Hello,

We build small pick-and-place robots and packaging machines, and we need a brushless AC servo motor in the 70 mm frame, with a holding brake and position feedback inside. We expect to take 4,000 a year.

It must give 0.62 kW at 6,000 rpm, 1.61 N m continuously at standstill and 4.74 N m in short peaks. The air is at up to 40 °C, each motor sits on an aluminium plate 250 mm square, and there is no room for a fan. When power fails, the brake must hold at least 4 N m without any play, because some of our axes are vertical.

The machine side is fixed: a 60 mm j6 pilot, four M5 cap screws on a 75 mm circle with their heads on the motor's side, and a shaft end of 11 mm j6, up to 23 mm long, for our own 4 x 4 x 16 key. A belt pulls with 250 N at the middle of the shaft end, and the bearings should last 20,000 hours at full speed. We have 200 mm behind the mounting face and 85 mm above the shaft's axis. Arms carry the motor, so keep it below 2.6 kg.

Our drive gives 230 V three-phase, 24 V DC for the brake and 5 V for the feedback, which it reads as sine/cosine signals. Our cables end in M23 plugs, one for power and brake and one for feedback. Fitters must be able to point each cable forwards, outwards or backwards by hand.

IP51 is enough as delivered, but a few machines run in oil mist and will need a standard shaft seal added.

This is a mid-priced industrial product. A small electric-motor works will build it. Its fitters assemble each motor by hand at a bench, so nothing may depend on holding tiny tolerances across several parts, and tooling has to pay for itself at this volume.

Regards

**Design reasoning**

**What 0.62 kW at 230 V asks for**

At 6,000 rpm (628 rad/s), 0.62 kW is 0.99 N m. The harder continuous case is standstill, with 1.61 N m and no fan: all heat leaves through the housing and flange. The 4.74 N m peak sizes the iron, the belt sizes the front bearing, and the vertical axes set the brake.

**Order along the shaft**

One shaft carries the rotor, brake and encoder, in that order from the flange. The brake could sit behind the rear bearing, where its leads are easy to reach. But its hub has a 12 mm bore, so a bearing fitted before it would have to pass over that seat and grow from 10 to 15 mm bore. I put the brake between stator and rear bearing, and accept that the motor leads must pass it.

The two connectors stand side by side on the roof, with swivels 28.6 mm apart. One behind the other, the rear one could not point forwards: its mouth reaches 40.2 mm from its swivel, and the front one would stand in its way. Side by side, the elbows' backs pass with 28.6 − 2 × 14.1 = 0.4 mm when both point outwards.

**Iron, copper and magnets**

Twelve teeth carry one coil each, against eight poles. An overlapping winding would put more copper outside the iron, where it makes heat and no torque. Separate teeth could be wound fuller, but leave twelve joints to hold true round a 0.5 mm air gap. I choose closed rings, wound by a flat needle through the slot openings.

Each phase has four coils of 50 turns in series and links an estimated 0.063 Wb. At full speed that gives √3 × 2,513 × 0.063 / √2 = 194 V between lines. With 60 turns it would be 233 V, above the supply; with 40 turns the same torque needs a quarter more current. At 4.5 A of amplitude the torque is 1.5 × 4 × 0.063 × 4.5 = 1.70 N m before saturation and friction. A tooth 4 mm wide and 51.1 mm long carries 0.063 / 200 Wb, or 1.54 T. At 15.5 A the same sum gives 5.9 N m; saturation should bring it to about 4.9.

The flux turns at 400 Hz, so the stator uses 0.35 mm M270-35A sheet. The rotor takes cheaper 0.5 mm M400-50A. Its sixteen magnets lie in two rows turned by 7.5°, half the 15° cogging period, under a glass wrap.

**Getting the heat out**

About 26 m of 0.6 mm wire a phase has 2.2 ohm when hot, which makes some 65 W at standstill; the brake adds 12 W. The aluminium housing is shrunk onto the stack, with 0.1 mm of interference on 60 mm. From 20 to 92 °C the aluminium outgrows the steel by 11 × 10⁻⁶ × 60 × 72 = 0.048 mm, which leaves 0.022 mm in the widest H7 bore for the stack's own tolerance, yet to be set. Epoxy fills the slots and covers the end turns. I estimate 120 °C in the winding at standstill, against 155 °C insulation, and a thermal switch trips at 140 °C.

**A brake with no play and a 0.2 mm gap**

A spring-applied brake on a splined hub would rattle by the spline's play. I buy a permanent-magnet brake of 4.5 N m, whose armature hangs on a flat spring. Its aluminium hub is pressed on a 12.05 mm seat; a key only sets its angle.

The gap is 0.2 mm cold. The brake is screwed to the connector housing 103 mm behind the front bearing's middle, so heat opens it by about 103 × 11 × 10⁻⁶ × 72 = 0.08 mm. The brake pulls in over 0.4 mm. Four housings lie in this chain of lengths, and their tolerances would use up the gap. The fitter therefore measures a depth and a height and picks a shim from 0.1 to 0.9 mm, in steps of 0.05.

**Bearings and shaft**

The belt acts 24.9 mm ahead of the front bearing's middle, and the bearings are 108 mm apart. The front one carries 250 × 132.9 / 108 = 308 N. A 6201, rated at about 6.8 kN, lasts (6,800 / 308)³ million turns, or 30,000 hours at 6,000 rpm. It is held both ways. The rear 6000 slides in its seat against a 40 N wave spring, since the housing outgrows the shaft by 0.09 mm over that distance.

The shaft is 42CrMo4. At the 11.5 mm circlip groove the belt bends it with 250 × 19.9 = 5.0 N m, which is 33 MPa, or some 100 MPa with the notch, against about 400 MPa in fatigue when tempered. A 24 mm bore round a 12 mm journal takes the optional lip seal.

**Housings that part where the work is**

A single tube would hide the brake gap. The body therefore parts into flange, stator housing, brake housing, connector housing and cover, centred by spigots and by the cover's lugs. O-rings close three seams and a flat gasket the fourth. Four M4 x 12 screws hold the flange, and four M4 x 60 tie screws clamp the rear.

The two plain sections are 6063-T6 extrusions, sawn and turned. The flange, connector housing and cover have ribs, bosses and pockets, so they are A380 pressure die castings with drafted walls; the first two are machined at their fits. Laminations are stamped: 584,000 stator sheets a year pay for a die. End caps and lead ducts are moulded in glass-filled PBT; phase separators, shim, gasket and grommets are cut flat.

**Leads past a spinning armature**

A printed ring joins the coils in star. Three leads run from it past the armature in a moulded duct whose floor faces the moving steel, 0.9 mm away. The duct ends in a keyed socket in the wiring room. A second, equal duct keeps the thermal switch's leads apart from the phases. Loops behind the connectors give slack for swivelling, and the earth lead ends on bare metal in the connector housing.

Brake, encoder, M23 receptacles, bearings, magnets and O-rings are bought.

**Assembly and service**

The stator is wound, shrunk into its housing and potted. The flange, with the front bearing in it, is pressed onto the rotor's shaft, and the housed stator is lowered over the rotor on guides. Brake hub and rear bearing are pressed on while the shaft's end stands on an anvil, so no press force crosses a bearing. The brake body's 28 mm bore passes over the 26 mm rear bearing, so the whole rear end slides on by hand and comes off again to change the shim; on a finished motor, the cover, encoder, plugs and grommets come off first. Connectors, plugs, encoder and cover follow.

**Check against the brief**

- Power, standstill and peak torque: to be tested, the peak above all, since it rests on a saturation estimate.
- 40 °C without a fan: to be tested. I estimate 105 °C in the winding and 99 °C at the encoder at full speed. The encoder is the weak spot; its order must still name a limit above 99 °C.
- Brake, 4 N m without play: 4.5 N m by its rating. If that is meant cold, a magnet 8% weaker at 92 °C leaves 4.5 × 0.92² = 3.8 N m, so the order must demand 4 N m hot; to be tested hot. The hub keeps its place by its press fit alone.
- Bearings: 30,000 hours by fatigue; grease life to be tested.
- Pilot, bolt circle and shaft end: met, 60 mm j6, 75 mm and 11 mm j6; the shaft end is 22.7 mm long, of 23 mm.
- Length: met by the motor, 181.5 of 200 mm with the screw heads. A backward mouth at 128.8 + 40.2 = 169 mm leaves 31 mm, too little for a usual M23 plug; the buyer must say if it may stand out. Height: met, 76.2 of 85 mm.
- Mass: met, against 2.6 kg. The rating is 2.0 kg, but the pieces add up to an estimated 2.3 kg; to be weighed.
- Cable directions: met, 180° each.
- Drive and plugs: voltages and shell size met; the brake takes 24 V, the encoder takes 5 V and gives sine/cosine signals, and both receptacles are M23. Pin-outs, and whether the drive reads the encoder's RS-485, are still to be asked.
- IP51: to be tested; without the lip seal, only the front bearing's own seal guards the shaft. The later seal has its seat.
- Bench assembly: met through the chosen brake shim, at the price of two measurements a motor; the front bearing's end play takes a chosen shim too.
- Price and tooling: not costed; tool quotes must be set against 4,000 motors a year before release.

design.py (build123d, millimetres) builds the pieces and their assembly, and ends with product, the parts list, where each made piece names the folder of its shop programs. Its other words: bodies: what moves as one, the first standing still; joins: how the copies of a body hold; joints: a tree, each at 0 in the pose drawn; holds_by: the pair that keeps a setting, or hand, or load; cables: drawn only; order: each copy with the way it comes from, and how far; show: about six seconds of the product at work; stands: false if it is held, hung or bolted down; mounted: what a wall, door or bench holds; in_place: wound, tied or threaded where it sits; yearly: how many are made in a year; spec: the ratings, loads, sizes and flows of such a product; drives: what moves each axis; tolerances: datums, sizes and fits that matter, by piece. Part 1 of 3:

FILE: design.py
"""Brushless AC servo motor, 70 mm frame: 0.62 kW at 6000 rpm, holding brake, sine/cosine encoder, two swivel connectors.

The shaft points along +x and the mounting face is x = 0. A station (..._AT) is a distance behind the mounting face.
Pieces on the motor's axis are built with z toward the rear, y up and x toward the power connector.
"""
import functools
import math

from build123d import *


# Outline
FLANGE, FLANGE_R, FLANGE_T = 70, 6.5, 9
BODY, BODY_R = 69, 5
AXIS_Z = FLANGE / 2
BRAKE_HOUSING_AT, CONNECTOR_HOUSING_AT, COVER_SEAM_AT, BODY_END = 91, 114.5, 149, 179.1
LEAD_IN = 0.5  # chamfer of seats, spigots and shaft ends

# Mounting face: IEC 60072 flange FF75
PILOT_D, PILOT_H = 60, 2.5  # j6
MOUNT_PCD, MOUNT_HOLE, MOUNT_CHAMFER = 75, 5.8, 0.3
SEAL_BORE = 24  # takes a DIN 3760 lip seal 12 x 24 x 7
FRONT_SCREW_PCD, FRONT_SCREW_TURN = 70, 30
FRONT_SCREW_L, FRONT_TAP_DEPTH = 12, 10
M4_CLEAR, M4_BORE, M4_BORE_DEPTH, M3_CLEAR = 4.5, 7.5, 4.5, 3.4
TAP_DRILL = {2.5: 2.05, 3: 2.5, 4: 3.3}
PITCH = {2.5: 0.45, 3: 0.5, 4: 0.7}
DRILL_POINT = 140

# Spigots and O-rings of the housing joints
FRONT_REGISTER, REAR_REGISTER, SPIGOT_PLAY, SPIGOT_L = 62, 65, 0.04, 4.5  # H7 bores, f7 spigots
SPIGOT_BORE = 60  # of the connector housing; the ducts pass between it and the brake
RING_CORD = 1.5
RING_GROOVE_DEPTH, RING_GROOVE_W, RING_LAND = 1.2, 2, 1.2  # 20% squeeze; the land lies at the spigot's root

# Bearings: bore, outside, width, inner ring's outside, seal recess, ball
FRONT_BEARING, REAR_BEARING = (12, 32, 10, 18.4, 25.6, 6), (10, 26, 8, 15.1, 20.8, 4.8)  # 6201 and 6000
FRONT_BEARING_AT = 8.5
REAR_BEARING_AT = 117.5
BORE_CLIP_GROOVE, BORE_CLIP_SLOT, BORE_CLIP_T = 33.7, 1.3, 1.2  # DIN 472 32 x 1.2
BEARING_SHIM = (31.8, 26, 0.3)  # outside, bore, thickness; chosen to leave the front bearing no end play
BORE_CLIP_AT = FRONT_BEARING_AT + FRONT_BEARING[2] + BEARING_SHIM[2]
CLIP_T, CLIP_SLOT, CLIP_GROOVE = 1, 1.1, {12: 11.5, 10: 9.6}  # DIN 471
WAVE_OD, WAVE_ID, WAVE_T, WAVE_H = 25.6, 21.4, 0.3, 1.4  # free height 3.2, 40 N as fitted

# Back of the flange
FLANGE_BOSS_D, FLANGE_BOSS_END, FLANGE_POCKET_D, FLANGE_FLOOR = 38, 21.5, 56.5, 0.3
FLANGE_RIBS, RIB_T = 6, 2.5
CORE_DRAFT, CAST_FILLET = 2, 1

# Stator housing
STATOR_HOUSING_L = BRAKE_HOUSING_AT - FLANGE_T
GROOVE_Y, GROOVE_MOUTH, GROOVE_FLOOR, GROOVE_DEPTH, GROOVE_R = 11.3, 7.2, 2, 3, 0.8
TIE_XY, RELIEF_R, RELIEF_L = 29.5, 8.8, 40  # the reliefs clear the heads of M5 cap screws by 0.3
DIMPLE_D, DIMPLE_POINT = 3.3, 118  # in the end wall of each relief
TIE_L, TIE_TAP_DEPTH, TIE_SEAL = 60, 11, (7, 4.5, 1)  # bonded seal: outside, bore, thickness
STOP_D, STOP_L = 58.6, 7  # shoulder for the stack
ENTRY_D = 60.3  # leads the stack to its seat

# Brake housing
BRAKE_HOUSING_L = CONNECTOR_HOUSING_AT - BRAKE_HOUSING_AT
VOID_R, VOID_TIP_R, VOID_WALL = 2.5, 1, 1.8  # hollow corners that guide the tie screws

# Stator: a closed ring of 12 teeth, needle-wound through the slot openings
SLOTS, LAYERS, SHEET, STACK_AT = 12, 146, 0.35, 29  # thin sheet, as the flux turns at 400 Hz
STACK_L = LAYERS * SHEET
STACK_END = STACK_AT + STACK_L
STATOR_SEAT, STATOR_D, STATOR_BORE = 60, 60.1, 33  # shrunk into the H7 seat at 180 C; 0.02 of the grip is left at full heat
TOOTH_W, TIP_W, TIP_X, YOKE_X, SLOT_R = 4, 7, 17.5, 26.6, 0.6  # the openings pass a flat needle 1.2 wide
PEG_X, PEG_HOLE = 28.5, (1.2, 2.4)  # behind each tooth, where the yoke carries least flux
LINER_T, LINER_TIP = 0.35, 3.9
LINER_R = SLOT_R - LINER_T
LINER_LAP = 2  # over each end cap
LINER_L = STACK_L + 2 * LINER_LAP
SEPARATOR_X, SEPARATOR_W, SEPARATOR_L = 17.2, 9.8, 61  # between the phases of a slot; it stands on the potting mandrel's flange
SEPARATOR_Z = SEPARATOR_L / 2 - STOP_L
SADDLE_R = 1
SADDLE_H = LINER_LAP + SADDLE_R
CAP_INNER, CAP_OUTER, CAP_DRAFT = (0.95, 5.6, 5.5), (1.3, 10.6, 6.3), 0.6  # cheeks: thickness, width, height
CAP_POST, CAP_HEEL = (3, 7.5), (2.5, 3.4)
PEGS, PEG_L, PEG_PLAY = 4, 2.5, 0.1
COIL_T, COIL_TAPER = 3, (4.8, 1.3)  # 50 turns in layers of 12, 12, 12, 9 and 5, which leave the needle a lane of 1.4
WIRE_D, COIL_END_R, COIL_END_L = 0.6, 22.5, 10
POTTING_COVER = 1.5  # over the soldered wire ends
POTTING_END = COIL_END_L + POTTING_COVER
POTTING_NECK_D, POTTING_NECK_Z = 30, 5  # the mandrel steps down behind the rotor, so that resin covers the ring's bore
TOOTH_STEP = 360 / SLOTS

# Thermal switch: three beads, each between the end turns of two phases
BEAD_D, BEAD_FROM, BEAD_Z, BEAD_TURNS = 3, 21, 5.4, (105, 135, 165)
GUTTER_R, GUTTER_SLEEVE = 29.25, (1.5, 2.8)  # their leads run round behind the end caps

# Connection ring
BOARD_AT = STACK_END + CAP_POST[1]
BOARD_D, BOARD_BORE, BOARD_T = 56, 31, 1.6
COIL_END_HOLE, LEAD_HOLE, LEAD_PAD_X, LEAD_PAD_PITCH = 0.9, 1.3, 25.9, 4.7  # 2.7 of resin lie between live copper and the housing
COIL_END_TURN = TOOTH_STEP / 4
PHASE_TEETH = {"U": 0, "V": 1, "W": 2}  # first coil of each phase; the others follow at every third tooth

# Lead ducts: they stand on the ring, guard the leads past the brake, and carry a socket each into the wiring room
MOTOR_DUCT_TURN = PHASE_TEETH["V"] * TOOTH_STEP + COIL_END_TURN
SENSOR_DUCT_TURN = 180 - MOTOR_DUCT_TURN
DUCT_TURNS = (MOTOR_DUCT_TURN, SENSOR_DUCT_TURN)
DUCT_AT, SOCKET_AT = BOARD_AT + BOARD_T, 120.5
DUCT_L = SOCKET_AT - DUCT_AT
DUCT_X, DUCT_W, DUCT_T, DUCT_FLOOR = 25.4, 13.6, 2.7, 1
DUCT_FOOT_X, DUCT_RAMP, DUCT_WALL, DUCT_RIBS_Z, DUCT_FORK_L = 24.1, (2.4, 6), 1.2, 10, 8
WAY_PITCH, SOCKET_EAR = 3.5, (0.6, 2)
LEAD_SOCKET, BRAKE_SOCKET = (3.8, 10.6, 14), (3.8, 7, 8.5)  # thickness, width, length
LEAD_PLUG_L, BRAKE_PLUG_L, SOCKET_WALL = 7, 4.5, 0.6

# Rotor: 8 poles in two rows, half a cogging period apart
POLES, ROWS, SKEW = 8, 2, 7.5
ROTOR_LAYERS, ROTOR_SHEET = 102, 0.5
ROTOR_L = ROTOR_LAYERS * ROTOR_SHEET
ROTOR_END = STACK_AT + ROTOR_L
ROTOR_D, ROTOR_BORE, ROTOR_FLAT, ROTOR_RIB_D = 32, 15, 12.8, 28.4
LIGHT_PCD, LIGHT_SLOT = 20.3, (5.6, 3.6)  # one under each pole
MAGNET_W, MAGNET_T, MAGNET_EDGE, MAGNET_PLAY = 9.6, 3, 1.2, 0.1
MAGNET_L = ROTOR_L / ROWS
PLATE_D, PLATE_T, PLATE_EDGE = 31, 2.5, 0.3

# Shaft: end to IEC 60072, 11 j6, keyway for a DIN 6885 key 4 x 4 x 16
SHAFT_D, SHAFT_L, KEYWAY_L, KEY_TURN = 11, 22.7, 18, 18
SHAFT_LIMITS = [-0.003, 0.008]
KEY_W, KEY_DEPTH = 4, 2.5
UNDERCUT_D, UNDERCUT_W = 10.5, 1.5
END_THREAD, END_CENTRE_D = 4, 4.6
END_TAP_DEPTH = 10
JOURNAL_FIT = 0.01  # m5, for bearings with C3 clearance
COLLAR_D, KNURL_D, NECK_D, GUIDE_D, WAIST_D, TAIL_D = 17, 15.05, 14, 11.98, 9.5, 7.98
BRAKE_SEAT_D, BRAKE_SEAT_L = 12.05, 10  # x6 in the hub's H7 bore: the aluminium hub is pressed on, and keeps its place with no backlash when hot
TAIL_AT, SHAFT_END = 137, 147

# Permanent-magnet brake, drawn released
HUB_L, HUB_D, HUB_FLANGE, HUB_KEYWAY = 14, 20, (42, 2.5), 1.8
BRAKE_KEY_L = 10  # the key clocks the hub before its seat grips
BRAKE_D, BRAKE_SEAT, BRAKE_BORE, BRAKE_L = 49.96, 50, 28, 17.5  # the bore passes over the rear bearing
ARMATURE_D, ARMATURE_T, FLAT_SPRING_T = 49, 3, 0.3
BRAKE_GAP = 0.2  # cold; 0.28 at full heat, and 0.1 under inward thrust
BRAKE_SHIM = (49.8, 33, 0.5)  # under the brake body and round its screws: outside, bore, thickness; chosen from 0.1 to 0.9, in steps of 0.05, to set the gap
SHIM_WINDOW_PLAY = 0.25  # the brake's socket clocks the shim
BRAKE_COIL, BRAKE_MAGNET = (34, 45.5, 7.5), (36, 49, 1)  # bore, outside, depth; the magnet is magnetised along the axis
POLE_FLANGE_T, BYPASS_GAP = 3, 0.25  # the coil turns the magnet's flux away from the armature, across this gap
BRAKE_MAGNET_Z = BRAKE_COIL[2] + POLE_FLANGE_T
BRAKE_PCD, BRAKE_SCREW_TURN, BRAKE_SCREW_L, BRAKE_TAP_DEPTH = 42, 90, 8, 6
BRAKE_SOCKET_X, BRAKE_SOCKET_TURN = 18.7, 70
BRAKE_RECESS = 2.5  # in the connector housing
BRAKE_END = CONNECTOR_HOUSING_AT + BRAKE_RECESS - BRAKE_SHIM[2]
BRAKE_AT = BRAKE_END - BRAKE_L
HUB_AT = BRAKE_AT - BRAKE_GAP - ARMATURE_T - FLAT_SPRING_T - HUB_FLANGE[1]
BRAKE_KEY_AT = HUB_AT + HUB_L - 1 - BRAKE_KEY_L / 2

# Connector housing, from its front face
GASKET_T, GASKET_GAP = 0.5, 0.4  # 20% squeeze at 0.5 N m on the cover screws
CONNECTOR_HOUSING_L = COVER_SEAM_AT - GASKET_GAP / 2 - CONNECTOR_HOUSING_AT
RIM_WALL, BEARING_WALL, ROOM_DRAFT = 2, 2.5, 1.8
ROOM_FLOOR = BRAKE_RECESS + BEARING_WALL
REAR_BOSS_D, REAR_BOSS_H, REAR_LIP_D = 31, 15, 20
REAR_SEAT_END = REAR_BEARING_AT + REAR_BEARING[2] + WAVE_H - CONNECTOR_HOUSING_AT
COLUMN_R, SCREW_BOSS_R, TIE_BORE_DEPTH = 5.2, 3.1, 7.5
ROOF_RIB_W, ROOF_RIB_Y, ROOF_RIB_H, ROOF_RIB_R = 14, 27.6, 28, 2.5  # keeps the inner connector screws' holes blind
WINDOW_R, WINDOW_W, WINDOW_ARC, WINDOW_PLAY = 26.3, 8, 24, 0.6  # ways for the ducts, and play round the brake's socket
WINDOW_AT = CONNECTOR_HOUSING_AT + ROOM_FLOOR
POWER_LEAD_D, BRAKE_LEAD_D, SWITCH_LEAD_D, ENCODER_LEAD_D = 1.5, 1, 1.3, 0.8
GROMMET_T, GROMMET_W = 2, 8.8  # squeezed 10% in their windows
POST_X, POST_D, POST_TAP_DEPTH = 24, 6.5, 7  # carry the encoder's torque arm
EARTH_XY, EARTH_H = (13, -24), 16
EARTH_LUG_T, EARTH_BARREL, EARTH_WASHER = 0.75, 3.3, (5.6, 3.6, 1)  # washer: outside, bore, thickness
SWIVEL_AT, SWIVEL_Y = 128.8, 14.3
BIGHT_AT = 147  # the loops that give the leads slack for the swivels and for plugging
SWIVEL_HOLE, ROOF_CUT, ROOF_TAP_DEPTH = 18, 10, 4

# Rear cover
COVER_AT = COVER_SEAM_AT + GASKET_GAP / 2
COVER_L = BODY_END - COVER_AT
COVER_EDGE_R = 1.5
COVER_DRAFT = 0.9
COVER_SCREW_FAR, COVER_SCREW_NEAR = 29.7, 21
COVER_SCREWS = [(s * x, y) for x, y in ((COVER_SCREW_NEAR, COVER_SCREW_FAR), (COVER_SCREW_FAR, -COVER_SCREW_NEAR)) for s in (1, -1)]
COVER_SCREW_L, COVER_TAP_DEPTH, COVER_FLOOR = 35, 6, 1.6
LUG_W, LUG_T, LUG_H, LUG_PLAY = 2.5, 1.6, 2.5, 0.25  # centre the cover in the connector housing

# Encoder, from the front of its body
ENCODER_AT, ENCODER_D, ENCODER_BODY_L, ENCODER_L, ENCODER_WALL = 139, 36, 20, 31, 1.2
ENCODER_SHAFT_D, ENCODER_BORE, ENCODER_SEAT, ENCODER_SHAFT_L, ENCODER_SCREW_L = 14, 8, 20, 27, 20
# Its torque arm is a gimbal of spring sheet. The frame gives 0.5 along the shaft for under 10 N; each pair of legs gives across it.
ARM_T, ARM_W, ARM_R, ARM_SLOT, ARM_SCREW_L = 0.2, 12, 0.6, 12, 6
ARM_FRAME, ARM_Z, ARM_LEG_X, ARM_LEG_L, ARM_PAD = (37, 29), -1.5, 19.2, 8.5, 4  # frame: outside, bore
ARM_FOOT_AT = ENCODER_AT + ARM_Z - ARM_LEG_L
DISC_D, DISC_T, DISC_AT = 30, 1, 17
SOCKET_SIZE, SOCKET_Y, PLUG_SIZE, PLUG_PITCH = (15, 5, 4.5), 13, (13, 8, 3), 1.5
PLUG_Y = SOCKET_Y + SOCKET_SIZE[1] / 2
PLUG_Z = ENCODER_BODY_L + BOARD_T + SOCKET_SIZE[2] / 2

# M23 swivel receptacles, from the middle of the base's underside; x toward the mouth
BASE, BASE_R, BASE_FLOOR, BASE_SIDE_H, BASE_H, NECK_OD = 25.4, 2.6, 2.8, 10, 13.1, 23
BASE_LUG_D, BASE_LUG_TURNS = 25.2, (-40, 72)
BASE_PITCH, BASE_HOLE, SCALLOP_R = 19.8, 2.7, 2.7
BASE_SCREW_L, BASE_BORE, BASE_FLOOR_BORE, BASE_RING_D, BASE_PILOT_H = 6, 20.4, 16.2, 20, 1.5
SWIVEL_RING_D, SWIVEL_RING_AT, KNEE_BORE = 18, 10.6, 14
SLEEVE_H, SLEEVE_T, SLEEVE_BORE, SLEEVE_SLIT, SLEEVE_SPREAD = 5, 0.5, 17, 1.5, 0.3
ELBOW_D, KNEE_D, ELBOW_AXIS, ELBOW_FRONT, ELBOW_BACK, MOUTH = 26.5, 25.9, 26.5, 20.7, 14.1, 40.2
ELBOW_UNDER, KNEE_BLEND = ELBOW_AXIS - ELBOW_D / 2, 3
ELBOW_PLAN = [(-4.5, 13.6), (-12.5, 5.9), (-ELBOW_BACK, 0)]  # half of the back, from above
ELBOW_TOP, ELBOW_BROW = 76.2 - BODY / 2, 40
SPINE_W, SPINE_R, SPINE_EDGE_R, FLANK_TURN = 11, 19, 1, 40  # the spine's flanks leave the tube so many degrees above its axis
HOOD_SEAM, SEAM_W = [(14.8, 13), (-5.8, 33.6), (-10.5, 33.6), (-16, 39.1)], 0.3
FLUTE_W, FLUTE_DEEP, FLUTE_FRONT = 0.7, 0.45, 19.5
HOOD_FLUTES = [(51, -5.8), (42, -5.8), (26, -2.8), (-31, 9.5)]  # degrees above the axis, rear end
HOOD_LOOP_X, HOOD_LOOP_R = 1, 5.8
HOOD_SWEEP = [(-1, 7.1), (-5.8, 6)]  # the next ones turn up the flanks
KNEE_FACET, KNEE_FACET_TURN, KNEE_RIB_W, KNEE_RIB_R = 13.05, 134, 17.4, 1.5
HOOD_FLAT, HOOD_FLAT_X, HOOD_FLAT_DEEP = (6.8, 9.6, 2), 10, 0.9  # length, height, corner
HOOD_ARROW = (19.5, 3.4, 3.2)  # tip, length, width
HOOD_SCREW_X, HOOD_SCREW_HEAD, HOOD_RECESS_D, HOOD_RECESS_DEEP, HOOD_RECESS_MOUTH = -11.2, 5.4, 6.3, 1.9, 4
HOOD_SCREW_L = 9
BARREL_D, BARREL_BORE, THREAD_D, THREAD_FROM = 21.8, 20.2, 23, 25.5  # M23 x 1, interrupted for quick locking
POWER_THREAD_TURNS, FEEDBACK_THREAD_TURNS, THREAD_SECTORS = 9, 13, [(-36, 72), (54, 32), (94, 32)]  # sectors: start from the top, arc
BARREL_LUG_D, BARREL_LUG_L, BARREL_LUG_ARC = 23.4, 2.2, 44
INSERT_BACK, INSERT_D, BARREL_TAIL_D = 12, 18, 20.6
POWER_FACE, FEEDBACK_FACE, POWER_TIP, SIGNAL_TIP = 28, 29.5, 39.2, 36.3
POWER_PIN_R, POWER_PIN_TURNS = 6, (185, 120, 60, -5)  # U, V, W, earth
BRAKE_PINS, SPARE_PINS = [(2.4, -1), (2.8, -4.7)], [(-2.4, -1), (-2.8, -4.7), (0, -6.5)]
OUTER_PIN_R, OUTER_PIN_FIRST, OUTER_PIN_STEP, INNER_PIN_R, INNER_PIN_FIRST = 6.1, 70, 32, 3.3, 83
CONTACT_BACK = INSERT_BACK - 1

MOTOR = Plane(origin=(0, 0, AXIS_Z), x_dir=(0, -1, 0), z_dir=(-1, 0, 0)).location
FLIP = Rot(180, 0, 0)
UP = (Align.CENTER, Align.CENTER, Align.MIN)
ON_FLOOR = (Align.MIN, Align.CENTER, Align.MIN)


def polar(r, turn):
    return (r * math.cos(math.radians(turn)), r * math.sin(math.radians(turn)))


def turned(point, turn):
    return tuple(Vector(*point).rotate(Axis.Z, turn))[:2]


def slope(length, degrees):
    return length * math.tan(math.radians(degrees))


def both_sides(side):
    """A line that ends on the x axis, and its mirror image."""
    return [*side, *[(x, -y) for x, y in side[-2::-1]]]


MOUNT_HOLES = [polar(MOUNT_PCD / 2, 45 + 90 * k) for k in range(4)]
FRONT_SCREWS = [polar(FRONT_SCREW_PCD / 2, FRONT_SCREW_TURN + 90 * k) for k in range(4)]
TIES = [(TIE_XY, TIE_XY), (-TIE_XY, TIE_XY), (-TIE_XY, -TIE_XY), (TIE_XY, -TIE_XY)]
BRAKE_SCREWS = [polar(BRAKE_PCD / 2, BRAKE_SCREW_TURN + 120 * k) for k in range(3)]
LEAD_PADS = [(LEAD_PAD_X, n * LEAD_PAD_PITCH) for n in (-1, 0, 1)]
SENSOR_TAILS = [(math.sqrt(GUTTER_R**2 - WAY_PITCH**2), n * WAY_PITCH) for n in (-1, 1)]
POSTS = [(POST_X, 0), (-POST_X, 0)]
POST_H = ARM_FOOT_AT - CONNECTOR_HOUSING_AT
SWIVEL_Z = SWIVEL_AT - CONNECTOR_HOUSING_AT
BASE_SCREWS = [(a * BASE_PITCH / 2, b * BASE_PITCH / 2) for a in (1, -1) for b in (1, -1)]
ROOF_SCREWS = [(side * SWIVEL_Y + a, SWIVEL_Z + b) for side in (1, -1) for a, b in BASE_SCREWS]
POWER_PINS = [polar(POWER_PIN_R, turn) for turn in POWER_PIN_TURNS]
FEEDBACK_PLACES = [polar(OUTER_PIN_R, OUTER_PIN_FIRST - OUTER_PIN_STEP * k) for k in range(11)] + [polar(INNER_PIN_R, INNER_PIN_FIRST - 60 * k) for k in range(6)]
ENCODER_PINS = [FEEDBACK_PLACES[n - 1] for n in (1, 2, 3, 4, 5, 6, 9, 10)]
SWITCH_PINS = [FEEDBACK_PLACES[n - 1] for n in (13, 14)]


def half_section(points):
    """A sketch for a revolve about z, from (diameter, z) corners."""
    with BuildSketch(Plane.XZ) as section:
        with BuildLine():
            Polyline([(d / 2, z) for d, z in points], close=True)
        make_face()
    return section.sketch


def drill_depth(d, tap_depth):
    return tap_depth + 3 * PITCH[d]


def tapped_hole(d, tap_depth):
    """A blind tapped hole from z = 0 downward: thread, tap drill and its point."""
    core, deep = TAP_DRILL[d], drill_depth(d, tap_depth)
    with BuildPart() as hole:
        revolve(half_section([(0, 0), (d, 0), (d, -tap_depth), (core, -tap_depth), (core, -deep), (0, -deep - slope(core / 2, 90 - DRILL_POINT / 2))]), Axis.Z)
    return hole.part


def spigot(register, root, way):
    """Outside of a spigot, from its root to its tip, with the O-ring's groove."""
    d, groove = register - SPIGOT_PLAY, register - 2 * RING_GROOVE_DEPTH
    steps = [(d, 0), (d, RING_LAND), (groove, RING_LAND), (groove, RING_LAND + RING_GROOVE_W), (d, RING_LAND + RING_GROOVE_W), (d, SPIGOT_L - LEAD_IN), (d - 2 * LEAD_IN, SPIGOT_L)]
    return [(d, root + way * z) for d, z in steps]


def mouth(d, z, way):
    """A bore's lead-in for an O-ring, from the face inward."""
    return [(d + 2 * LEAD_IN, z), (d, z + way * 2 * LEAD_IN)]


def ring(outside, bore, length, z=0):
    with BuildPart() as part:
        with BuildSketch(Plane.XY.offset(z)):
            Circle(outside / 2)
            Circle(bore / 2, mode=Mode.SUBTRACT)
        extrude(amount=length)
    return part.part


# ---------------------------------------------------------------- housings

def flange_bore():
    """Circlip groove, bearing seat and seal seat, from the rear."""
    seat, groove = FRONT_BEARING[1], BORE_CLIP_AT + BORE_CLIP_T - BORE_CLIP_SLOT
    return [(seat + 2 * LEAD_IN, FLANGE_BOSS_END), (seat, FLANGE_BOSS_END - LEAD_IN), (seat, groove + BORE_CLIP_SLOT), (BORE_CLIP_GROOVE, groove + BORE_CLIP_SLOT), (BORE_CLIP_GROOVE, groove),
            (seat, groove), (seat, FRONT_BEARING_AT), (SEAL_BORE, FRONT_BEARING_AT), (SEAL_BORE, LEAD_IN - PILOT_H), (SEAL_BORE + 2 * LEAD_IN, -PILOT_H)]


def flange_pocket(top=FLANGE_BOSS_END + 2):
    """The ribbed hollow that the die leaves between bearing boss and spigot."""
    rim = FLANGE_T + SPIGOT_L
    inner = lambda z: FLANGE_BOSS_D + 2 * slope(FLANGE_BOSS_END - z, CORE_DRAFT)
    outer = lambda z: FLANGE_POCKET_D - 2 * slope(rim - z, CORE_DRAFT)
    with BuildPart() as pocket:
        revolve(half_section([(inner(top), top), (inner(FLANGE_FLOOR), FLANGE_FLOOR), (outer(FLANGE_FLOOR), FLANGE_FLOOR), (outer(top), top)]), Axis.Z)
        with BuildSketch(Plane.XY.offset(FLANGE_T)):
            with PolarLocations((FLANGE_BOSS_D + FLANGE_POCKET_D) / 4, FLANGE_RIBS):
                Rectangle(FLANGE_POCKET_D / 4, RIB_T)
        extrude(amount=-FLANGE_T, taper=-2 * CORE_DRAFT, mode=Mode.SUBTRACT)
        fillet(pocket.edges().filter_by_position(Axis.Z, 0, FLANGE_T + 0.1), CAST_FILLET)
    return pocket.part


def make_front_flange():
    with BuildPart() as flange:
        with BuildSketch():
            RectangleRounded(FLANGE, FLANGE, FLANGE_R)
        extrude(amount=FLANGE_T)
        pilot = [(0, -PILOT_H), (PILOT_D - 2 * LEAD_IN, -PILOT_H), (PILOT_D, LEAD_IN - PILOT_H), (PILOT_D, 0), (0, 0)]
        revolve(half_section(pilot), Axis.Z)
        middle = (FLANGE_BOSS_D + FLANGE_POCKET_D) / 2
        back = [(0, FLANGE_T), *spigot(FRONT_REGISTER, FLANGE_T, 1), (middle, FLANGE_T + SPIGOT_L), (middle, FLANGE_BOSS_END), (0, FLANGE_BOSS_END)]
        revolve(half_section(back), Axis.Z)
        add(flange_pocket(), mode=Mode.SUBTRACT)
        revolve(half_section([(0, FLANGE_BOSS_END), *flange_bore(), (0, -PILOT_H)]), Axis.Z, mode=Mode.SUBTRACT)
        with Locations(*[Pos(x, y) * FLIP for x, y in MOUNT_HOLES]):
            CounterSinkHole(MOUNT_HOLE / 2, MOUNT_HOLE / 2 + MOUNT_CHAMFER, counter_sink_angle=90)
        with Locations(*[Pos(x, y) * FLIP for x, y in FRONT_SCREWS]):
            CounterBoreHole(M4_CLEAR / 2, M4_BORE / 2, M4_BORE_DEPTH)
    return flange.part


def stator_housing_outline():
    """The extruded section: a rounded square with two grooves on each side."""
    with BuildSketch() as outline:
        RectangleRounded(BODY, BODY, BODY_R)
        with Locations(*[Location((side * BODY / 2, y), side * 90) for side in (1, -1) for y in (GROOVE_Y, -GROOVE_Y)]):
            Polygon((-GROOVE_MOUTH / 2, 0), (GROOVE_MOUTH / 2, 0), (GROOVE_FLOOR / 2, GROOVE_DEPTH), (-GROOVE_FLOOR / 2, GROOVE_DEPTH), align=None, mode=Mode.SUBTRACT)
        fillet([v for v in outline.vertices() if abs(v.Y) < GROOVE_Y + GROOVE_MOUTH], GROOVE_R)
    return outline.sketch


def stator_housing_bore():
    """From the rear: entry, stator seat, shoulder, front register."""
    end, stop = STACK_END - FLANGE_T, STACK_AT - FLANGE_T
    return [*mouth(ENTRY_D, STATOR_HOUSING_L + SPIGOT_L, -1), (ENTRY_D, end + 2), (STATOR_SEAT, end), (STATOR_SEAT, stop), (STOP_D, stop), (STOP_D, stop - STOP_L),
            (FRONT_REGISTER, stop - STOP_L), *mouth(FRONT_REGISTER, 0, 1)[::-1]]


def make_stator_housing():
    tip = STATOR_HOUSING_L + SPIGOT_L
    with BuildPart() as housing:
        extrude(stator_housing_outline(), amount=STATOR_HOUSING_L)
        revolve(half_section([(0, STATOR_HOUSING_L), *spigot(REAR_REGISTER, STATOR_HOUSING_L, 1), (0, tip)]), Axis.Z)
        revolve(half_section([(0, tip), *stator_housing_bore(), (0, 0)]), Axis.Z, mode=Mode.SUBTRACT)
        with BuildSketch():
            with Locations(*TIES):
                Circle(RELIEF_R)
        extrude(amount=RELIEF_L, mode=Mode.SUBTRACT)
        with Locations(*[(x, y, RELIEF_L) for x, y in TIES]):
            Cone(DIMPLE_D / 2, 0, slope(DIMPLE_D / 2, 90 - DIMPLE_POINT / 2), align=UP, mode=Mode.SUBTRACT)
        with Locations(*[(x, y, STATOR_HOUSING_L) for x, y in TIES]):
            add(tapped_hole(4, TIE_TAP_DEPTH), mode=Mode.SUBTRACT)
        with Locations(*[Pos(x, y) * FLIP for x, y in FRONT_SCREWS]):
            add(tapped_hole(4, FRONT_TAP_DEPTH), mode=Mode.SUBTRACT)
    return housing.part


def brake_housing_voids():
    corner = TIE_XY + VOID_R
    tip = (REAR_REGISTER / 2 + VOID_WALL) * math.sqrt(2) - corner
    with BuildSketch() as voids:
        with PolarLocations(0, 4):
            Polygon((corner, corner), (tip, corner), (corner, tip), align=None)
        fillet([v for v in voids.vertices() if abs(abs(v.X) - abs(v.Y)) < 1], VOID_R)
        fillet([v for v in voids.vertices() if min(abs(v.X), abs(v.Y)) < tip + 1], VOID_TIP_R)
    return voids.sketch


def brake_housing_bore():
    return [*mouth(REAR_REGISTER, BRAKE_HOUSING_L, -1), *mouth(REAR_REGISTER, 0, 1)[::-1]]


def make_brake_housing():
    with BuildPart() as housing:
        with BuildSketch():
            RectangleRounded(BODY, BODY, BODY_R)
            add(brake_housing_voids(), mode=Mode.SUBTRACT)
        extrude(amount=BRAKE_HOUSING_L)
        revolve(half_section([(0, BRAKE_HOUSING_L), *brake_housing_bore(), (0, 0)]), Axis.Z, mode=Mode.SUBTRACT)
    return housing.part


def rim_corners(columns):
    """The opening at the cover seam as (x, y, radius): the square less the screw bosses, which run on into the tie screws' columns if asked."""
    wall, near, far = BODY / 2 - RIM_WALL, COVER_SCREW_NEAR - SCREW_BOSS_R, COVER_SCREW_NEAR + SCREW_BOSS_R
    low, root, tip = COVER_SCREW_FAR - SCREW_BOSS_R, 2 * CAST_FILLET, SCREW_BOSS_R - 0.3
    if columns:
        upper = [(wall, TIE_XY - COLUMN_R - 1, root), (near, low + 0.8, tip), (near, wall, root)]
    else:
        upper = [(wall, wall, BODY_R - RIM_WALL), (far, wall, root), (far, low, tip), (near, low, tip), (near, wall, root)]
    right = [(y, -x, r) for x, y, r in upper] + upper
    return right + [(-x, y, r) for x, y, r in right[::-1]]


def rim_opening(columns):
    corners = rim_corners(columns)
    with BuildSketch() as opening:
        Polygon(*[corner[:2] for corner in corners], align=None)
        for x, y, r in corners:
            fillet(opening.vertices().sort_by_distance((x, y, 0))[0], r)
    return opening.sketch


def wall_boss(x, y, height):
    """A drafted boss on the bearing wall, tied to the nearest side by a rib."""
    outward = 0 if x > abs(y) else 180 if -x > abs(y) else -90
    with BuildPart() as boss:
        with Locations(Location((x, y, 0), outward)):
            Cone(POST_D / 2 + slope(height, ROOM_DRAFT), POST_D / 2, height, align=UP)
        with BuildSketch(Plane.XY.offset(height - 2)):
            with Locations(Location((x, y), outward)):
                Rectangle(BODY / 2 - POST_X, RIM_WALL, align=(Align.MIN, Align.CENTER))
        extrude(amount=2 - height, taper=-ROOM_DRAFT)
    return boss.part


def window_arc(turn):
    return Edge.make_circle(WINDOW_R, start_angle=turn - WINDOW_ARC / 2, end_angle=turn + WINDOW_ARC / 2)


@functools.cache
def connector_housing_room():
    """The wiring room and the windows in its floor, as the die's core leaves them."""
    with BuildPart() as room:
        with BuildSketch(Plane.XY.offset(CONNECTOR_HOUSING_L)):
            add(rim_opening(columns=True))
        extrude(amount=ROOM_FLOOR - CONNECTOR_HOUSING_L, taper=ROOM_DRAFT)
        fillet(room.edges().group_by(Axis.Z)[0], 0.8 * CAST_FILLET)
        with BuildSketch(Plane.XY.offset(ROOF_RIB_H)):
            with Locations((0, ROOF_RIB_Y)):
                RectangleRounded(ROOF_RIB_W, ROOF_RIB_W, ROOF_RIB_R, align=(Align.CENTER, Align.MIN))
        extrude(amount=-ROOF_RIB_H, taper=-ROOM_DRAFT, mode=Mode.SUBTRACT)
        Cone(REAR_BOSS_D / 2 + slope(REAR_BOSS_H, 2 * ROOM_DRAFT), REAR_BOSS_D / 2, REAR_BOSS_H, align=UP, mode=Mode.SUBTRACT)
        fillet(room.faces().sort_by(Axis.Z)[0].inner_wires().edges(), CAST_FILLET)
        for x, y in POSTS:
            add(wall_boss(x, y, POST_H + LEAD_IN), mode=Mode.SUBTRACT)
        add(wall_boss(*EARTH_XY, EARTH_H + LEAD_IN), mode=Mode.SUBTRACT)
        with BuildSketch(Plane.XY.offset(ROOM_FLOOR + CAST_FILLET)):
            for turn in DUCT_TURNS:
                SlotArc(window_arc(turn), WINDOW_W + 2 * slope(CAST_FILLET, 2 * ROOM_DRAFT))
            with Locations(Location(polar(BRAKE_SOCKET_X + BRAKE_SOCKET[0] / 2, BRAKE_SOCKET_TURN), BRAKE_SOCKET_TURN)):
                RectangleRounded(BRAKE_SOCKET[0] + 2 * WINDOW_PLAY, BRAKE_SOCKET[1] + 2 * WINDOW_PLAY, CAST_FILLET)
        extrude(amount=-ROOM_FLOOR - CAST_FILLET - 1, taper=2 * ROOM_DRAFT)
    return room.part


def connector_housing_bore():
    """From the front: the spigot's bore, the brake's recess, the bearing seat and its lip."""
    seat = REAR_BEARING[1]
    return [(SPIGOT_BORE + 2 * LEAD_IN, -SPIGOT_L), (SPIGOT_BORE, LEAD_IN - SPIGOT_L), (SPIGOT_BORE, 0), (BRAKE_SEAT + 2 * LEAD_IN, 0), (BRAKE_SEAT, LEAD_IN), (BRAKE_SEAT, BRAKE_RECESS),
            (seat + 2 * LEAD_IN, BRAKE_RECESS), (seat, BRAKE_RECESS + LEAD_IN), (seat, REAR_SEAT_END), (REAR_LIP_D, REAR_SEAT_END), (REAR_LIP_D, REAR_BOSS_H)]


def make_connector_housing():
    roof = Plane((0, BODY / 2, 0), x_dir=(-1, 0, 0), z_dir=(0, 1, 0))
    with BuildPart() as housing:
        with BuildSketch():
            RectangleRounded(BODY, BODY, BODY_R)
        extrude(amount=CONNECTOR_HOUSING_L)
        revolve(half_section([(0, 0), *spigot(REAR_REGISTER, 0, -1), (0, -SPIGOT_L)]), Axis.Z)
        add(connector_housing_room(), mode=Mode.SUBTRACT)
        revolve(half_section([(0, -SPIGOT_L), *connector_housing_bore(), (0, REAR_BOSS_H)]), Axis.Z, mode=Mode.SUBTRACT)
        with Locations(*[(x, y, CONNECTOR_HOUSING_L) for x, y in TIES]):
            CounterBoreHole(M4_CLEAR / 2, M4_BORE / 2, TIE_BORE_DEPTH)
        with Locations(*[(x, y, ROOM_FLOOR) for x, y in BRAKE_SCREWS]):
            Hole(M3_CLEAR / 2, BEARING_WALL)
        with Locations(*[(x, y, POST_H) for x, y in POSTS], (*EARTH_XY, EARTH_H)):
            Cylinder(POST_D / 2 + 1, 1, align=UP, mode=Mode.SUBTRACT)  # spot faces
            add(tapped_hole(3, POST_TAP_DEPTH), mode=Mode.SUBTRACT)
        with Locations(*[(x, y, CONNECTOR_HOUSING_L) for x, y in COVER_SCREWS]):
            add(tapped_hole(3, COVER_TAP_DEPTH), mode=Mode.SUBTRACT)
        with BuildSketch(roof):
            with Locations((SWIVEL_Y, SWIVEL_Z), (-SWIVEL_Y, SWIVEL_Z)):
                Circle(SWIVEL_HOLE / 2)
        extrude(amount=-ROOF_CUT, mode=Mode.SUBTRACT)
        with Locations(*[roof.location * Pos(x, z) for x, z in ROOF_SCREWS]):
            add(tapped_hole(2.5, ROOF_TAP_DEPTH), mode=Mode.SUBTRACT)
    return housing.part


def cover_room():
    with BuildPart() as room:
        extrude(rim_opening(columns=False), amount=COVER_L - COVER_FLOOR)
        draft([face for face in room.faces() if abs(face.normal_at().Z) < 0.5], Plane.XY, ROOM_DRAFT)
        fillet(room.edges().group_by(Axis.Z)[-1], CAST_FILLET)
    return room.part


def cover_casting():
    lug = BODY / 2 - RIM_WALL - LUG_PLAY - LUG_T
    with BuildPart() as cover:
        with BuildSketch():
            RectangleRounded(BODY, BODY, BODY_R)
        extrude(amount=COVER_L, taper=COVER_DRAFT)
        fillet(cover.edges().group_by(Axis.Z)[-1], COVER_EDGE_R)
        add(cover_room(), mode=Mode.SUBTRACT)
        with BuildSketch(Plane.XZ):  # a rib in the middle of each side carries a lug
            Polygon((lug, 0), (lug + LUG_T + 1, 0), (lug + LUG_T + 1, COVER_L - 1), (lug - slope(COVER_L - 1, ROOM_DRAFT), COVER_L - 1), align=None)
        rib = extrude(amount=LUG_W, both=True, mode=Mode.PRIVATE)
        with BuildSketch(Plane.YZ):
            root = LUG_W / 2 + slope(COVER_L, ROOM_DRAFT)
            Polygon((-LUG_W / 2, 0), (LUG_W / 2, 0), (root, COVER_L), (-root, COVER_L), align=None)
        rib &= extrude(amount=BODY, mode=Mode.PRIVATE)
        with PolarLocations(0, 4):
            add(rib)
        with BuildSketch():
            with PolarLocations(lug, 4):
                Rectangle(LUG_T, LUG_W, align=(Align.MIN, Align.CENTER))
        extrude(amount=-LUG_H, taper=3 * ROOM_DRAFT)
    return cover.part


def make_rear_cover():
    with BuildPart() as cover:
        add(cover_casting())
        with Locations(*[(x, y, COVER_L) for x, y in COVER_SCREWS]):
            Hole(M3_CLEAR / 2)
    return cover.part


def make_cover_gasket():
    with BuildPart() as gasket:
        with BuildSketch():
            RectangleRounded(BODY, BODY, BODY_R)
            add(rim_opening(columns=True), mode=Mode.SUBTRACT)
            with Locations(*COVER_SCREWS):
                Circle(M3_CLEAR / 2, mode=Mode.SUBTRACT)
        extrude(amount=GASKET_T)
    return gasket.part


def make_brake_shim():
    """Sets the brake's gap, and backs the bearing wall under each of the brake's screws."""
    outside, bore, thick = BRAKE_SHIM
    with BuildPart() as shim:
        with BuildSketch():
            Circle(outside / 2)
            Circle(bore / 2, mode=Mode.SUBTRACT)
            with Locations(*BRAKE_SCREWS):
                Circle(M3_CLEAR / 2, mode=Mode.SUBTRACT)
            with Locations(Location(polar(BRAKE_SOCKET_X + BRAKE_SOCKET[0] / 2, BRAKE_SOCKET_TURN), BRAKE_SOCKET_TURN)):
                RectangleRounded(BRAKE_SOCKET[0] + 2 * SHIM_WINDOW_PLAY, BRAKE_SOCKET[1] + 2 * SHIM_WINDOW_PLAY, 2 * SHIM_WINDOW_PLAY, mode=Mode.SUBTRACT)
        extrude(amount=thick)
    return shim.part


def make_duct_grommet():
    """Steadies a duct in its window, and holds the leads in their grooves."""
    with BuildPart() as grommet:
        with BuildSketch():
            SlotArc(window_arc(0), GROMMET_W)
            with Locations((DUCT_X + DUCT_T / 2, 0)):
                Rectangle(DUCT_T, DUCT_W, mode=Mode.SUBTRACT)
        extrude(amount=GROMMET_T)
    return grommet.part

# ---------------------------------------------------------------- stator

def slot_side():
    """Half a slot that lies along x: under the tooth's tip, up its flank, and along the yoke to the slot's middle."""
    half = TOOTH_STEP / 2
    return [turned((x, -y), half) for x, y in ((TIP_X, TIP_W / 2), (TIP_X, TOOTH_W / 2), (YOKE_X, TOOTH_W / 2), (YOKE_X, slope(YOKE_X, half)))]


def slot_outline():
    """A slot along x, with its opening into the bore."""
    opening = turned((STATOR_BORE / 2 - 1.5, -TIP_W / 2), TOOTH_STEP / 2)
    with BuildSketch() as slot:
        Polygon(*both_sides([opening, *slot_side()])[::-1], align=None)
        fillet([v for v in slot.vertices() if v.X > STATOR_BORE / 2], SLOT_R)
    return slot.sketch


def stator_outline():
    with BuildSketch() as outline:
        Circle(STATOR_D / 2)
        Circle(STATOR_BORE / 2, mode=Mode.SUBTRACT)
        with PolarLocations(0, SLOTS, TOOTH_STEP / 2):
            add(slot_outline(), mode=Mode.SUBTRACT)
    return outline.sketch


def make_stator_lamination():
    with BuildPart() as lamination:
        with BuildSketch():
            add(stator_outline())
            with PolarLocations(PEG_X, SLOTS):
                SlotOverall(PEG_HOLE[1], PEG_HOLE[0], rotation=90, mode=Mode.SUBTRACT)
        extrude(amount=SHEET)
    return lamination.part


def liner_line():
    """The corners of a liner's outside, from one edge of the film to the other."""
    return both_sides([turned((TIP_X, -LINER_TIP), TOOTH_STEP / 2), *slot_side()[1:]])


@functools.cache
def make_slot_liner():
    inside = ((TIP_X + LINER_T, LINER_TIP), (TIP_X + LINER_T, TOOTH_W / 2 + LINER_T), (YOKE_X - LINER_T, TOOTH_W / 2 + LINER_T), (YOKE_X - LINER_T, slope(YOKE_X - LINER_T, TOOTH_STEP / 2)))
    outer, inner = liner_line(), both_sides([turned((x, -y), TOOTH_STEP / 2) for x, y in inside])
    with BuildPart() as liner:
        with BuildSketch():
            with BuildLine():
                FilletPolyline(*outer, radius=SLOT_R)
                FilletPolyline(*inner, radius=LINER_R)
                Line(outer[0], inner[0])
                Line(outer[-1], inner[-1])
            make_face()
        extrude(amount=LINER_L / 2, both=True)
    return liner.part


def make_phase_separator():
    with BuildPart() as separator:
        with Locations((SEPARATOR_X + SEPARATOR_W / 2, 0)):
            Box(SEPARATOR_W, LINER_T, SEPARATOR_L)
    return separator.part


def cap_tooth():
    """What stands on one tooth of an end cap: two cheeks, a post for the connection ring, and the saddle."""
    with BuildPart() as tooth:
        for x, size, align in ((TIP_X, CAP_INNER, Align.MAX), (YOKE_X, CAP_OUTER, Align.MIN), (YOKE_X, (CAP_OUTER[0], *CAP_POST), Align.MIN)):
            with BuildSketch(Plane.XY.offset(LINER_LAP)):
                with Locations((x, 0)):
                    Rectangle(*size[:2], align=(align, Align.CENTER))
            extrude(amount=size[2] - LINER_LAP, taper=CAP_DRAFT)
        with BuildSketch(Plane.YZ.offset(TIP_X - LINER_T)) as saddle:
            Rectangle(TOOTH_W, SADDLE_H, align=(Align.CENTER, Align.MIN))
            fillet(saddle.vertices().group_by(Axis.Y)[-1], SADDLE_R)
        extrude(amount=YOKE_X - TIP_X + 2 * LINER_T)
    return tooth.part


@functools.cache
def make_end_cap():
    """A star plate that carries the slots on past the stack, so that the liners lap it. Each tooth has a saddle between two cheeks for its coil."""
    with BuildPart() as cap:
        with BuildSketch():
            RegularPolygon(YOKE_X + CAP_OUTER[0], SLOTS, major_radius=False, rotation=TOOTH_STEP / 2)
            RegularPolygon(TIP_X - CAP_INNER[0], SLOTS, major_radius=False, rotation=TOOTH_STEP / 2, mode=Mode.SUBTRACT)
            with PolarLocations(0, SLOTS, TOOTH_STEP / 2):
                add(slot_outline(), mode=Mode.SUBTRACT)
            with PolarLocations(YOKE_X, PEGS, TOOTH_STEP):
                Rectangle(*CAP_HEEL, align=(Align.MIN, Align.CENTER))
        extrude(amount=LINER_LAP)
        with PolarLocations(0, SLOTS):
            add(cap_tooth())
        with BuildSketch():
            with PolarLocations(PEG_X, PEGS, TOOTH_STEP):
                SlotOverall(PEG_HOLE[1] - PEG_PLAY, PEG_HOLE[0] - PEG_PLAY, rotation=90)
        extrude(amount=-PEG_L, taper=2 * CAP_DRAFT)
    return cap.part


def coil_loop(build):
    """The outline of the turns that lie so far out from the tooth's insulation."""
    with BuildSketch(Plane.YZ.offset(TIP_X + LINER_T)) as loop:
        with Locations((0, STACK_L / 2)):
            RectangleRounded(TOOTH_W + 2 * (LINER_T + build), STACK_L + 2 * (SADDLE_H + build), SADDLE_R + build)
    return loop.sketch


@functools.cache
def coil_envelope():
    """The outside of the winding, thinner toward the bore, and its two wire ends."""
    with BuildPart() as envelope:
        extrude(coil_loop(COIL_T), amount=YOKE_X - TIP_X - 2 * LINER_T)
        inner = envelope.faces().sort_by(Axis.X)[0]
        chamfer(inner.edges(), COIL_TAPER[1], COIL_TAPER[0], reference=inner)
        with BuildSketch(Plane.XY.offset(STACK_L + SADDLE_H + WIRE_D)):
            with Locations(polar(COIL_END_R, COIL_END_TURN), polar(COIL_END_R, -COIL_END_TURN)):
                Circle(WIRE_D / 2)
        extrude(amount=COIL_END_L - SADDLE_H - WIRE_D)
    return envelope.part


def make_coil():
    with BuildPart() as coil:
        add(coil_envelope())
        extrude(coil_loop(0), amount=YOKE_X - TIP_X, mode=Mode.SUBTRACT)
        chamfer([e for f in coil.faces().filter_by(Axis.X) for e in f.inner_wires().edges()], LINER_R)
    return coil.part


def make_connection_ring():
    with BuildPart() as board:
        with BuildSketch():
            Circle(BOARD_D / 2)
            Circle(BOARD_BORE / 2, mode=Mode.SUBTRACT)
            with PolarLocations(COIL_END_R, 2 * SLOTS, COIL_END_TURN):
                Circle(COIL_END_HOLE / 2, mode=Mode.SUBTRACT)
            with Locations(*[turned(pad, MOTOR_DUCT_TURN) for pad in LEAD_PADS]):
                Circle(LEAD_HOLE / 2, mode=Mode.SUBTRACT)
        extrude(amount=BOARD_T)
    return board.part


@functools.cache
def make_thermal_switch():
    """Three beads in series, and their sleeved leads as far as they lie in the resin."""
    with BuildPart() as switch:
        with BuildSketch(Plane.XZ.rotated((0, 0, BEAD_TURNS[0]))):
            with Locations((GUTTER_R, BEAD_Z)):
                SlotOverall(GUTTER_SLEEVE[1], GUTTER_SLEEVE[0], rotation=90)
        revolve(axis=Axis.Z, revolution_arc=BEAD_TURNS[-1] - BEAD_TURNS[0])
        for turn in BEAD_TURNS:
            with BuildSketch(Plane((*polar(BEAD_FROM, turn), BEAD_Z), z_dir=(*polar(1, turn), 0))):
                Circle(BEAD_D / 2)
            extrude(amount=GUTTER_R + GUTTER_SLEEVE[0] / 4 - BEAD_FROM)
        with BuildSketch(Plane.XY.offset(BEAD_Z)):
            with Locations(*[turned(tail, SENSOR_DUCT_TURN) for tail in SENSOR_TAILS]):
                Circle(SWITCH_LEAD_D / 2)
        extrude(amount=POTTING_END - BEAD_Z)
    return switch.part


def duct_line(out):
    """(x, z) along a duct, so far out from its inner face."""
    return [(DUCT_FOOT_X + out, 0), (DUCT_FOOT_X + out, DUCT_RAMP[0]), (DUCT_X + out, DUCT_RAMP[1]), (DUCT_X + out, DUCT_L + DUCT_FORK_L)]


@functools.cache
def make_lead_duct():
    """Its floor faces the armature. The leads are pressed into three grooves, and the fork holds the socket by its ears."""
    with BuildPart() as duct:
        with BuildSketch(Plane.XZ):
            Polygon(*duct_line(DUCT_T), *duct_line(0)[::-1], align=None)
        extrude(amount=DUCT_W / 2, both=True)
        with BuildSketch(Plane.XZ):
            Polygon((DUCT_X + DUCT_T, 0), (DUCT_X + DUCT_T, DUCT_RIBS_Z), (DUCT_X + DUCT_FLOOR, DUCT_RIBS_Z), *duct_line(DUCT_FLOOR)[-2::-1], align=None)
        extrude(amount=DUCT_W / 2 - DUCT_WALL, both=True, mode=Mode.SUBTRACT)
        with Locations(*[(DUCT_X + DUCT_FLOOR, n * WAY_PITCH, DUCT_RIBS_Z) for n in (-1, 0, 1)]):
            Box(DUCT_T, POWER_LEAD_D, DUCT_L, align=ON_FLOOR, mode=Mode.SUBTRACT)
        with Locations((DUCT_X, 0, DUCT_L)):
            Box(*LEAD_SOCKET, align=ON_FLOOR, mode=Mode.SUBTRACT)
            add(socket_ears(), mode=Mode.SUBTRACT)
    return duct.part


def make_potting():
    """One vacuum pour from the rear, round a mandrel that fills the bore, closes the front and holds the ducts in place."""
    slot_floor = 2 * YOKE_X / math.cos(math.radians(TOOTH_STEP / 2)) + 0.2
    end, neck = STACK_L + POTTING_END, STACK_L + POTTING_NECK_Z
    with BuildPart() as resin:
        revolve(half_section([(STATOR_BORE, -STOP_L), (STOP_D, -STOP_L), (STOP_D, 0), (slot_floor, 0), (slot_floor, STACK_L), (STATOR_SEAT, STACK_L), (ENTRY_D, STACK_L + 2), (ENTRY_D, end),
                              (POTTING_NECK_D, end), (POTTING_NECK_D, neck + 1.5), (STATOR_BORE, neck)]), Axis.Z)
        extrude(stator_outline(), amount=STACK_L, mode=Mode.SUBTRACT)
        add([make_end_cap().moved(FLIP), make_end_cap().moved(Pos(0, 0, STACK_L))], mode=Mode.SUBTRACT)
        with PolarLocations(0, SLOTS, TOOTH_STEP / 2):
            add([make_slot_liner().moved(Pos(0, 0, STACK_L / 2)), make_phase_separator().moved(Pos(0, 0, SEPARATOR_Z))], mode=Mode.SUBTRACT)
        with PolarLocations(0, SLOTS):
            add(coil_envelope(), mode=Mode.SUBTRACT)
        with Locations((0, 0, STACK_L)):
            add(make_thermal_switch(), mode=Mode.SUBTRACT)
        add(ring(BOARD_D, BOARD_BORE, BOARD_T, BOARD_AT - STACK_AT), mode=Mode.SUBTRACT)
        with Locations(*[Location((0, 0, DUCT_AT - STACK_AT), turn) for turn in DUCT_TURNS]):
            add(make_lead_duct(), mode=Mode.SUBTRACT)
        with Locations(*[(*turned(pad, MOTOR_DUCT_TURN), DUCT_AT - STACK_AT) for pad in LEAD_PADS]):
            Cylinder(POWER_LEAD_D / 2, POTTING_END, align=UP, mode=Mode.SUBTRACT)
    return resin.part


# ---------------------------------------------------------------- rotor

def shaft_profile():
    """(diameter, station) from the output end to the tail."""
    front, rear = FRONT_BEARING[0] + JOURNAL_FIT, REAR_BEARING[0] + JOURNAL_FIT
    collar, knurl, neck, seat = FRONT_BEARING_AT + FRONT_BEARING[2], STACK_AT - PLATE_T, ROTOR_END + PLATE_T + 1, HUB_AT
    rear_end = REAR_BEARING_AT + REAR_BEARING[2]
    groove = lambda d, size, z: [(d, z), (CLIP_GROOVE[size], z), (CLIP_GROOVE[size], z + CLIP_SLOT), (d, z + CLIP_SLOT)]
    return [(SHAFT_D - 2 * LEAD_IN, -SHAFT_L), (SHAFT_D, LEAD_IN - SHAFT_L), (SHAFT_D, -UNDERCUT_W), (UNDERCUT_D, -UNDERCUT_W), (UNDERCUT_D, 0),
            (front - 0.6, 0), (front, 0.6), *groove(front, 12, FRONT_BEARING_AT - CLIP_SLOT), (front, collar),
            (COLLAR_D, collar), (COLLAR_D, knurl), (KNURL_D, knurl), (KNURL_D, neck - 1), (NECK_D, neck), (NECK_D, seat),
            (BRAKE_SEAT_D, seat), (BRAKE_SEAT_D, seat + BRAKE_SEAT_L), (GUIDE_D, seat + BRAKE_SEAT_L + LEAD_IN), (GUIDE_D, REAR_BEARING_AT - 0.3), (GUIDE_D - 0.6, REAR_BEARING_AT),
            (rear, REAR_BEARING_AT), *groove(rear, 10, rear_end), (rear, rear_end + 3), (WAIST_D, rear_end + 4), (WAIST_D, TAIL_AT - 1),
            (TAIL_D, TAIL_AT - 1), (TAIL_D, SHAFT_END - LEAD_IN), (TAIL_D - 2 * LEAD_IN, SHAFT_END)]


def make_shaft():
    with BuildPart() as shaft:
        revolve(half_section([(0, -SHAFT_L), *shaft_profile(), (0, SHAFT_END)]), Axis.Z)
        with BuildSketch(Plane((SHAFT_D / 2 - KEY_DEPTH, 0, -SHAFT_L), x_dir=(0, 0, 1), z_dir=(1, 0, 0))):
            SlotOverall(2 * KEYWAY_L, KEY_W)
        extrude(amount=KEY_W, mode=Mode.SUBTRACT)
        with BuildSketch(Plane((FRONT_BEARING[0] / 2 - KEY_DEPTH, 0, BRAKE_KEY_AT), x_dir=(0, 0, 1), z_dir=(1, 0, 0))):
            SlotOverall(BRAKE_KEY_L + 0.2, KEY_W)
        extrude(amount=KEY_W, mode=Mode.SUBTRACT)
        with Locations(Pos(0, 0, -SHAFT_L) * FLIP, Pos(0, 0, SHAFT_END)):
            add(tapped_hole(END_THREAD, END_TAP_DEPTH), mode=Mode.SUBTRACT)
            Cone(END_CENTRE_D / 2 - slope(1, 30), END_CENTRE_D / 2, 1, align=(Align.CENTER, Align.CENTER, Align.MAX), mode=Mode.SUBTRACT)  # 60 degree centres
    return shaft.part


def rotor_outline():
    with BuildSketch() as outline:
        Circle(ROTOR_RIB_D / 2)
        with PolarLocations(ROTOR_FLAT, POLES):
            Rectangle(MAGNET_T, MAGNET_W + MAGNET_PLAY, align=(Align.MIN, Align.CENTER), mode=Mode.SUBTRACT)
    return outline.sketch


def make_rotor_lamination():
    with BuildPart() as lamination:
        with BuildSketch():
            add(rotor_outline())
            Circle(ROTOR_BORE / 2, mode=Mode.SUBTRACT)
            with PolarLocations(LIGHT_PCD / 2, POLES):
                SlotOverall(*LIGHT_SLOT, rotation=90, mode=Mode.SUBTRACT)
        extrude(amount=ROTOR_SHEET)
    return lamination.part


def magnet_outline():
    edge, half = ROTOR_FLAT + MAGNET_EDGE, MAGNET_W / 2
    with BuildSketch() as loaf:
        with BuildLine():
            Polyline((edge, half), (ROTOR_FLAT, half), (ROTOR_FLAT, -half), (edge, -half))
            ThreePointArc((edge, -half), (ROTOR_FLAT + MAGNET_T, 0), (edge, half))
        make_face()
    return loaf.sketch


def make_magnet():
    with BuildPart() as magnet:
        extrude(magnet_outline(), amount=MAGNET_L)
    return magnet.part


def make_rotor_wrap():
    """Glass tape and the resin that fills the gaps between the magnets, turned to size."""
    with BuildPart() as wrap:
        for row in range(ROWS):
            with BuildSketch(Plane.XY.offset(row * MAGNET_L).rotated((0, 0, row * SKEW))):
                Circle(ROTOR_D / 2)
                Circle(ROTOR_RIB_D / 2, mode=Mode.SUBTRACT)
                with PolarLocations(0, POLES):
                    add(magnet_outline(), mode=Mode.SUBTRACT)
            extrude(amount=MAGNET_L)
    return wrap.part


def make_balancing_plate():
    with BuildPart() as plate:
        add(ring(PLATE_D, ROTOR_BORE, PLATE_T))
        chamfer(plate.edges().filter_by(GeomType.CIRCLE), PLATE_EDGE)
    return plate.part


# ---------------------------------------------------------------- bought: plugs, brake and encoder

def plug_nose(size, key):
    """The part of a plug that enters its socket, from the socket's mouth. One corner is cut off; key, +1 or -1."""
    thick, wide, long = size
    with BuildPart() as nose:
        with BuildSketch(Plane.XY.offset(long)) as section:
            with Locations((thick / 2, 0)):
                Rectangle(thick - 2 * SOCKET_WALL, wide - 2 * SOCKET_WALL)
            chamfer(section.vertices().sort_by_distance((0, key * wide, 0))[0], 2 * SOCKET_WALL)
        extrude(amount=-long / 2)
    return nose.part


def socket_ears():
    with BuildPart() as ears:
        with Locations((0, 0, DUCT_FORK_L / 2)):
            Box(DUCT_T, LEAD_SOCKET[1] + 2 * SOCKET_EAR[0], SOCKET_EAR[1], align=ON_FLOOR)
    return ears.part


def socket(size, key, ears=False):
    with BuildPart() as housing:
        Box(*size, align=ON_FLOOR)
        if ears:
            add(socket_ears())
        add(plug_nose(size, key), mode=Mode.SUBTRACT)
    return housing.part


def plug(size, key, length):
    with BuildPart() as housing:
        add(plug_nose(size, key))
        with Locations((0, 0, size[2])):
            Box(*size[:2], length, align=ON_FLOOR)
    return housing.part


def make_brake_body():
    """The inner pole and its mounting flange. The magnet lies between this flange and the outer pole's."""
    with BuildPart() as body:
        add(ring(BRAKE_D, BRAKE_BORE, BRAKE_L))
        chamfer(body.edges().filter_by(GeomType.CIRCLE).group_by(Axis.Z)[-1], 0.3)
        add(ring(BRAKE_D, BRAKE_COIL[0], BRAKE_MAGNET_Z + BRAKE_MAGNET[2]), mode=Mode.SUBTRACT)
        with Locations(*[(x, y, BRAKE_L) for x, y in BRAKE_SCREWS]):
            Hole(3 / 2, BRAKE_TAP_DEPTH)
    return body.part


def make_brake_outer_pole():
    bore, outside, depth = BRAKE_COIL
    with BuildPart() as pole:
        add(ring(BRAKE_D, outside, depth))
        add(ring(BRAKE_D, bore + 2 * BYPASS_GAP, POLE_FLANGE_T, depth))
    return pole.part


def make_brake_coil():
    bore, outside, depth = BRAKE_COIL
    return ring(outside, bore, depth - 0.5, 0.5)


def make_brake_magnet():
    bore, outside, thick = BRAKE_MAGNET
    return ring(outside, bore, thick, BRAKE_MAGNET_Z)


def make_brake_hub():
    bore = FRONT_BEARING[0]
    with BuildPart() as hub:
        add(ring(HUB_FLANGE[0], bore, HUB_FLANGE[1]))
        add(ring(HUB_D, bore, HUB_L))
        chamfer(hub.edges().filter_by(GeomType.CIRCLE).group_by(SortBy.RADIUS)[0], 0.3)
        with BuildSketch():
            Rectangle(bore / 2 + HUB_KEYWAY, KEY_W + 0.02, align=(Align.MIN, Align.CENTER))
        extrude(amount=HUB_L, mode=Mode.SUBTRACT)
    return hub.part


def make_brake_spring():
    return ring(HUB_FLANGE[0] + 4, BRAKE_BORE + 3, FLAT_SPRING_T, HUB_FLANGE[1])


def make_brake_armature():
    return ring(ARMATURE_D, BRAKE_BORE, ARMATURE_T, HUB_FLANGE[1] + FLAT_SPRING_T)
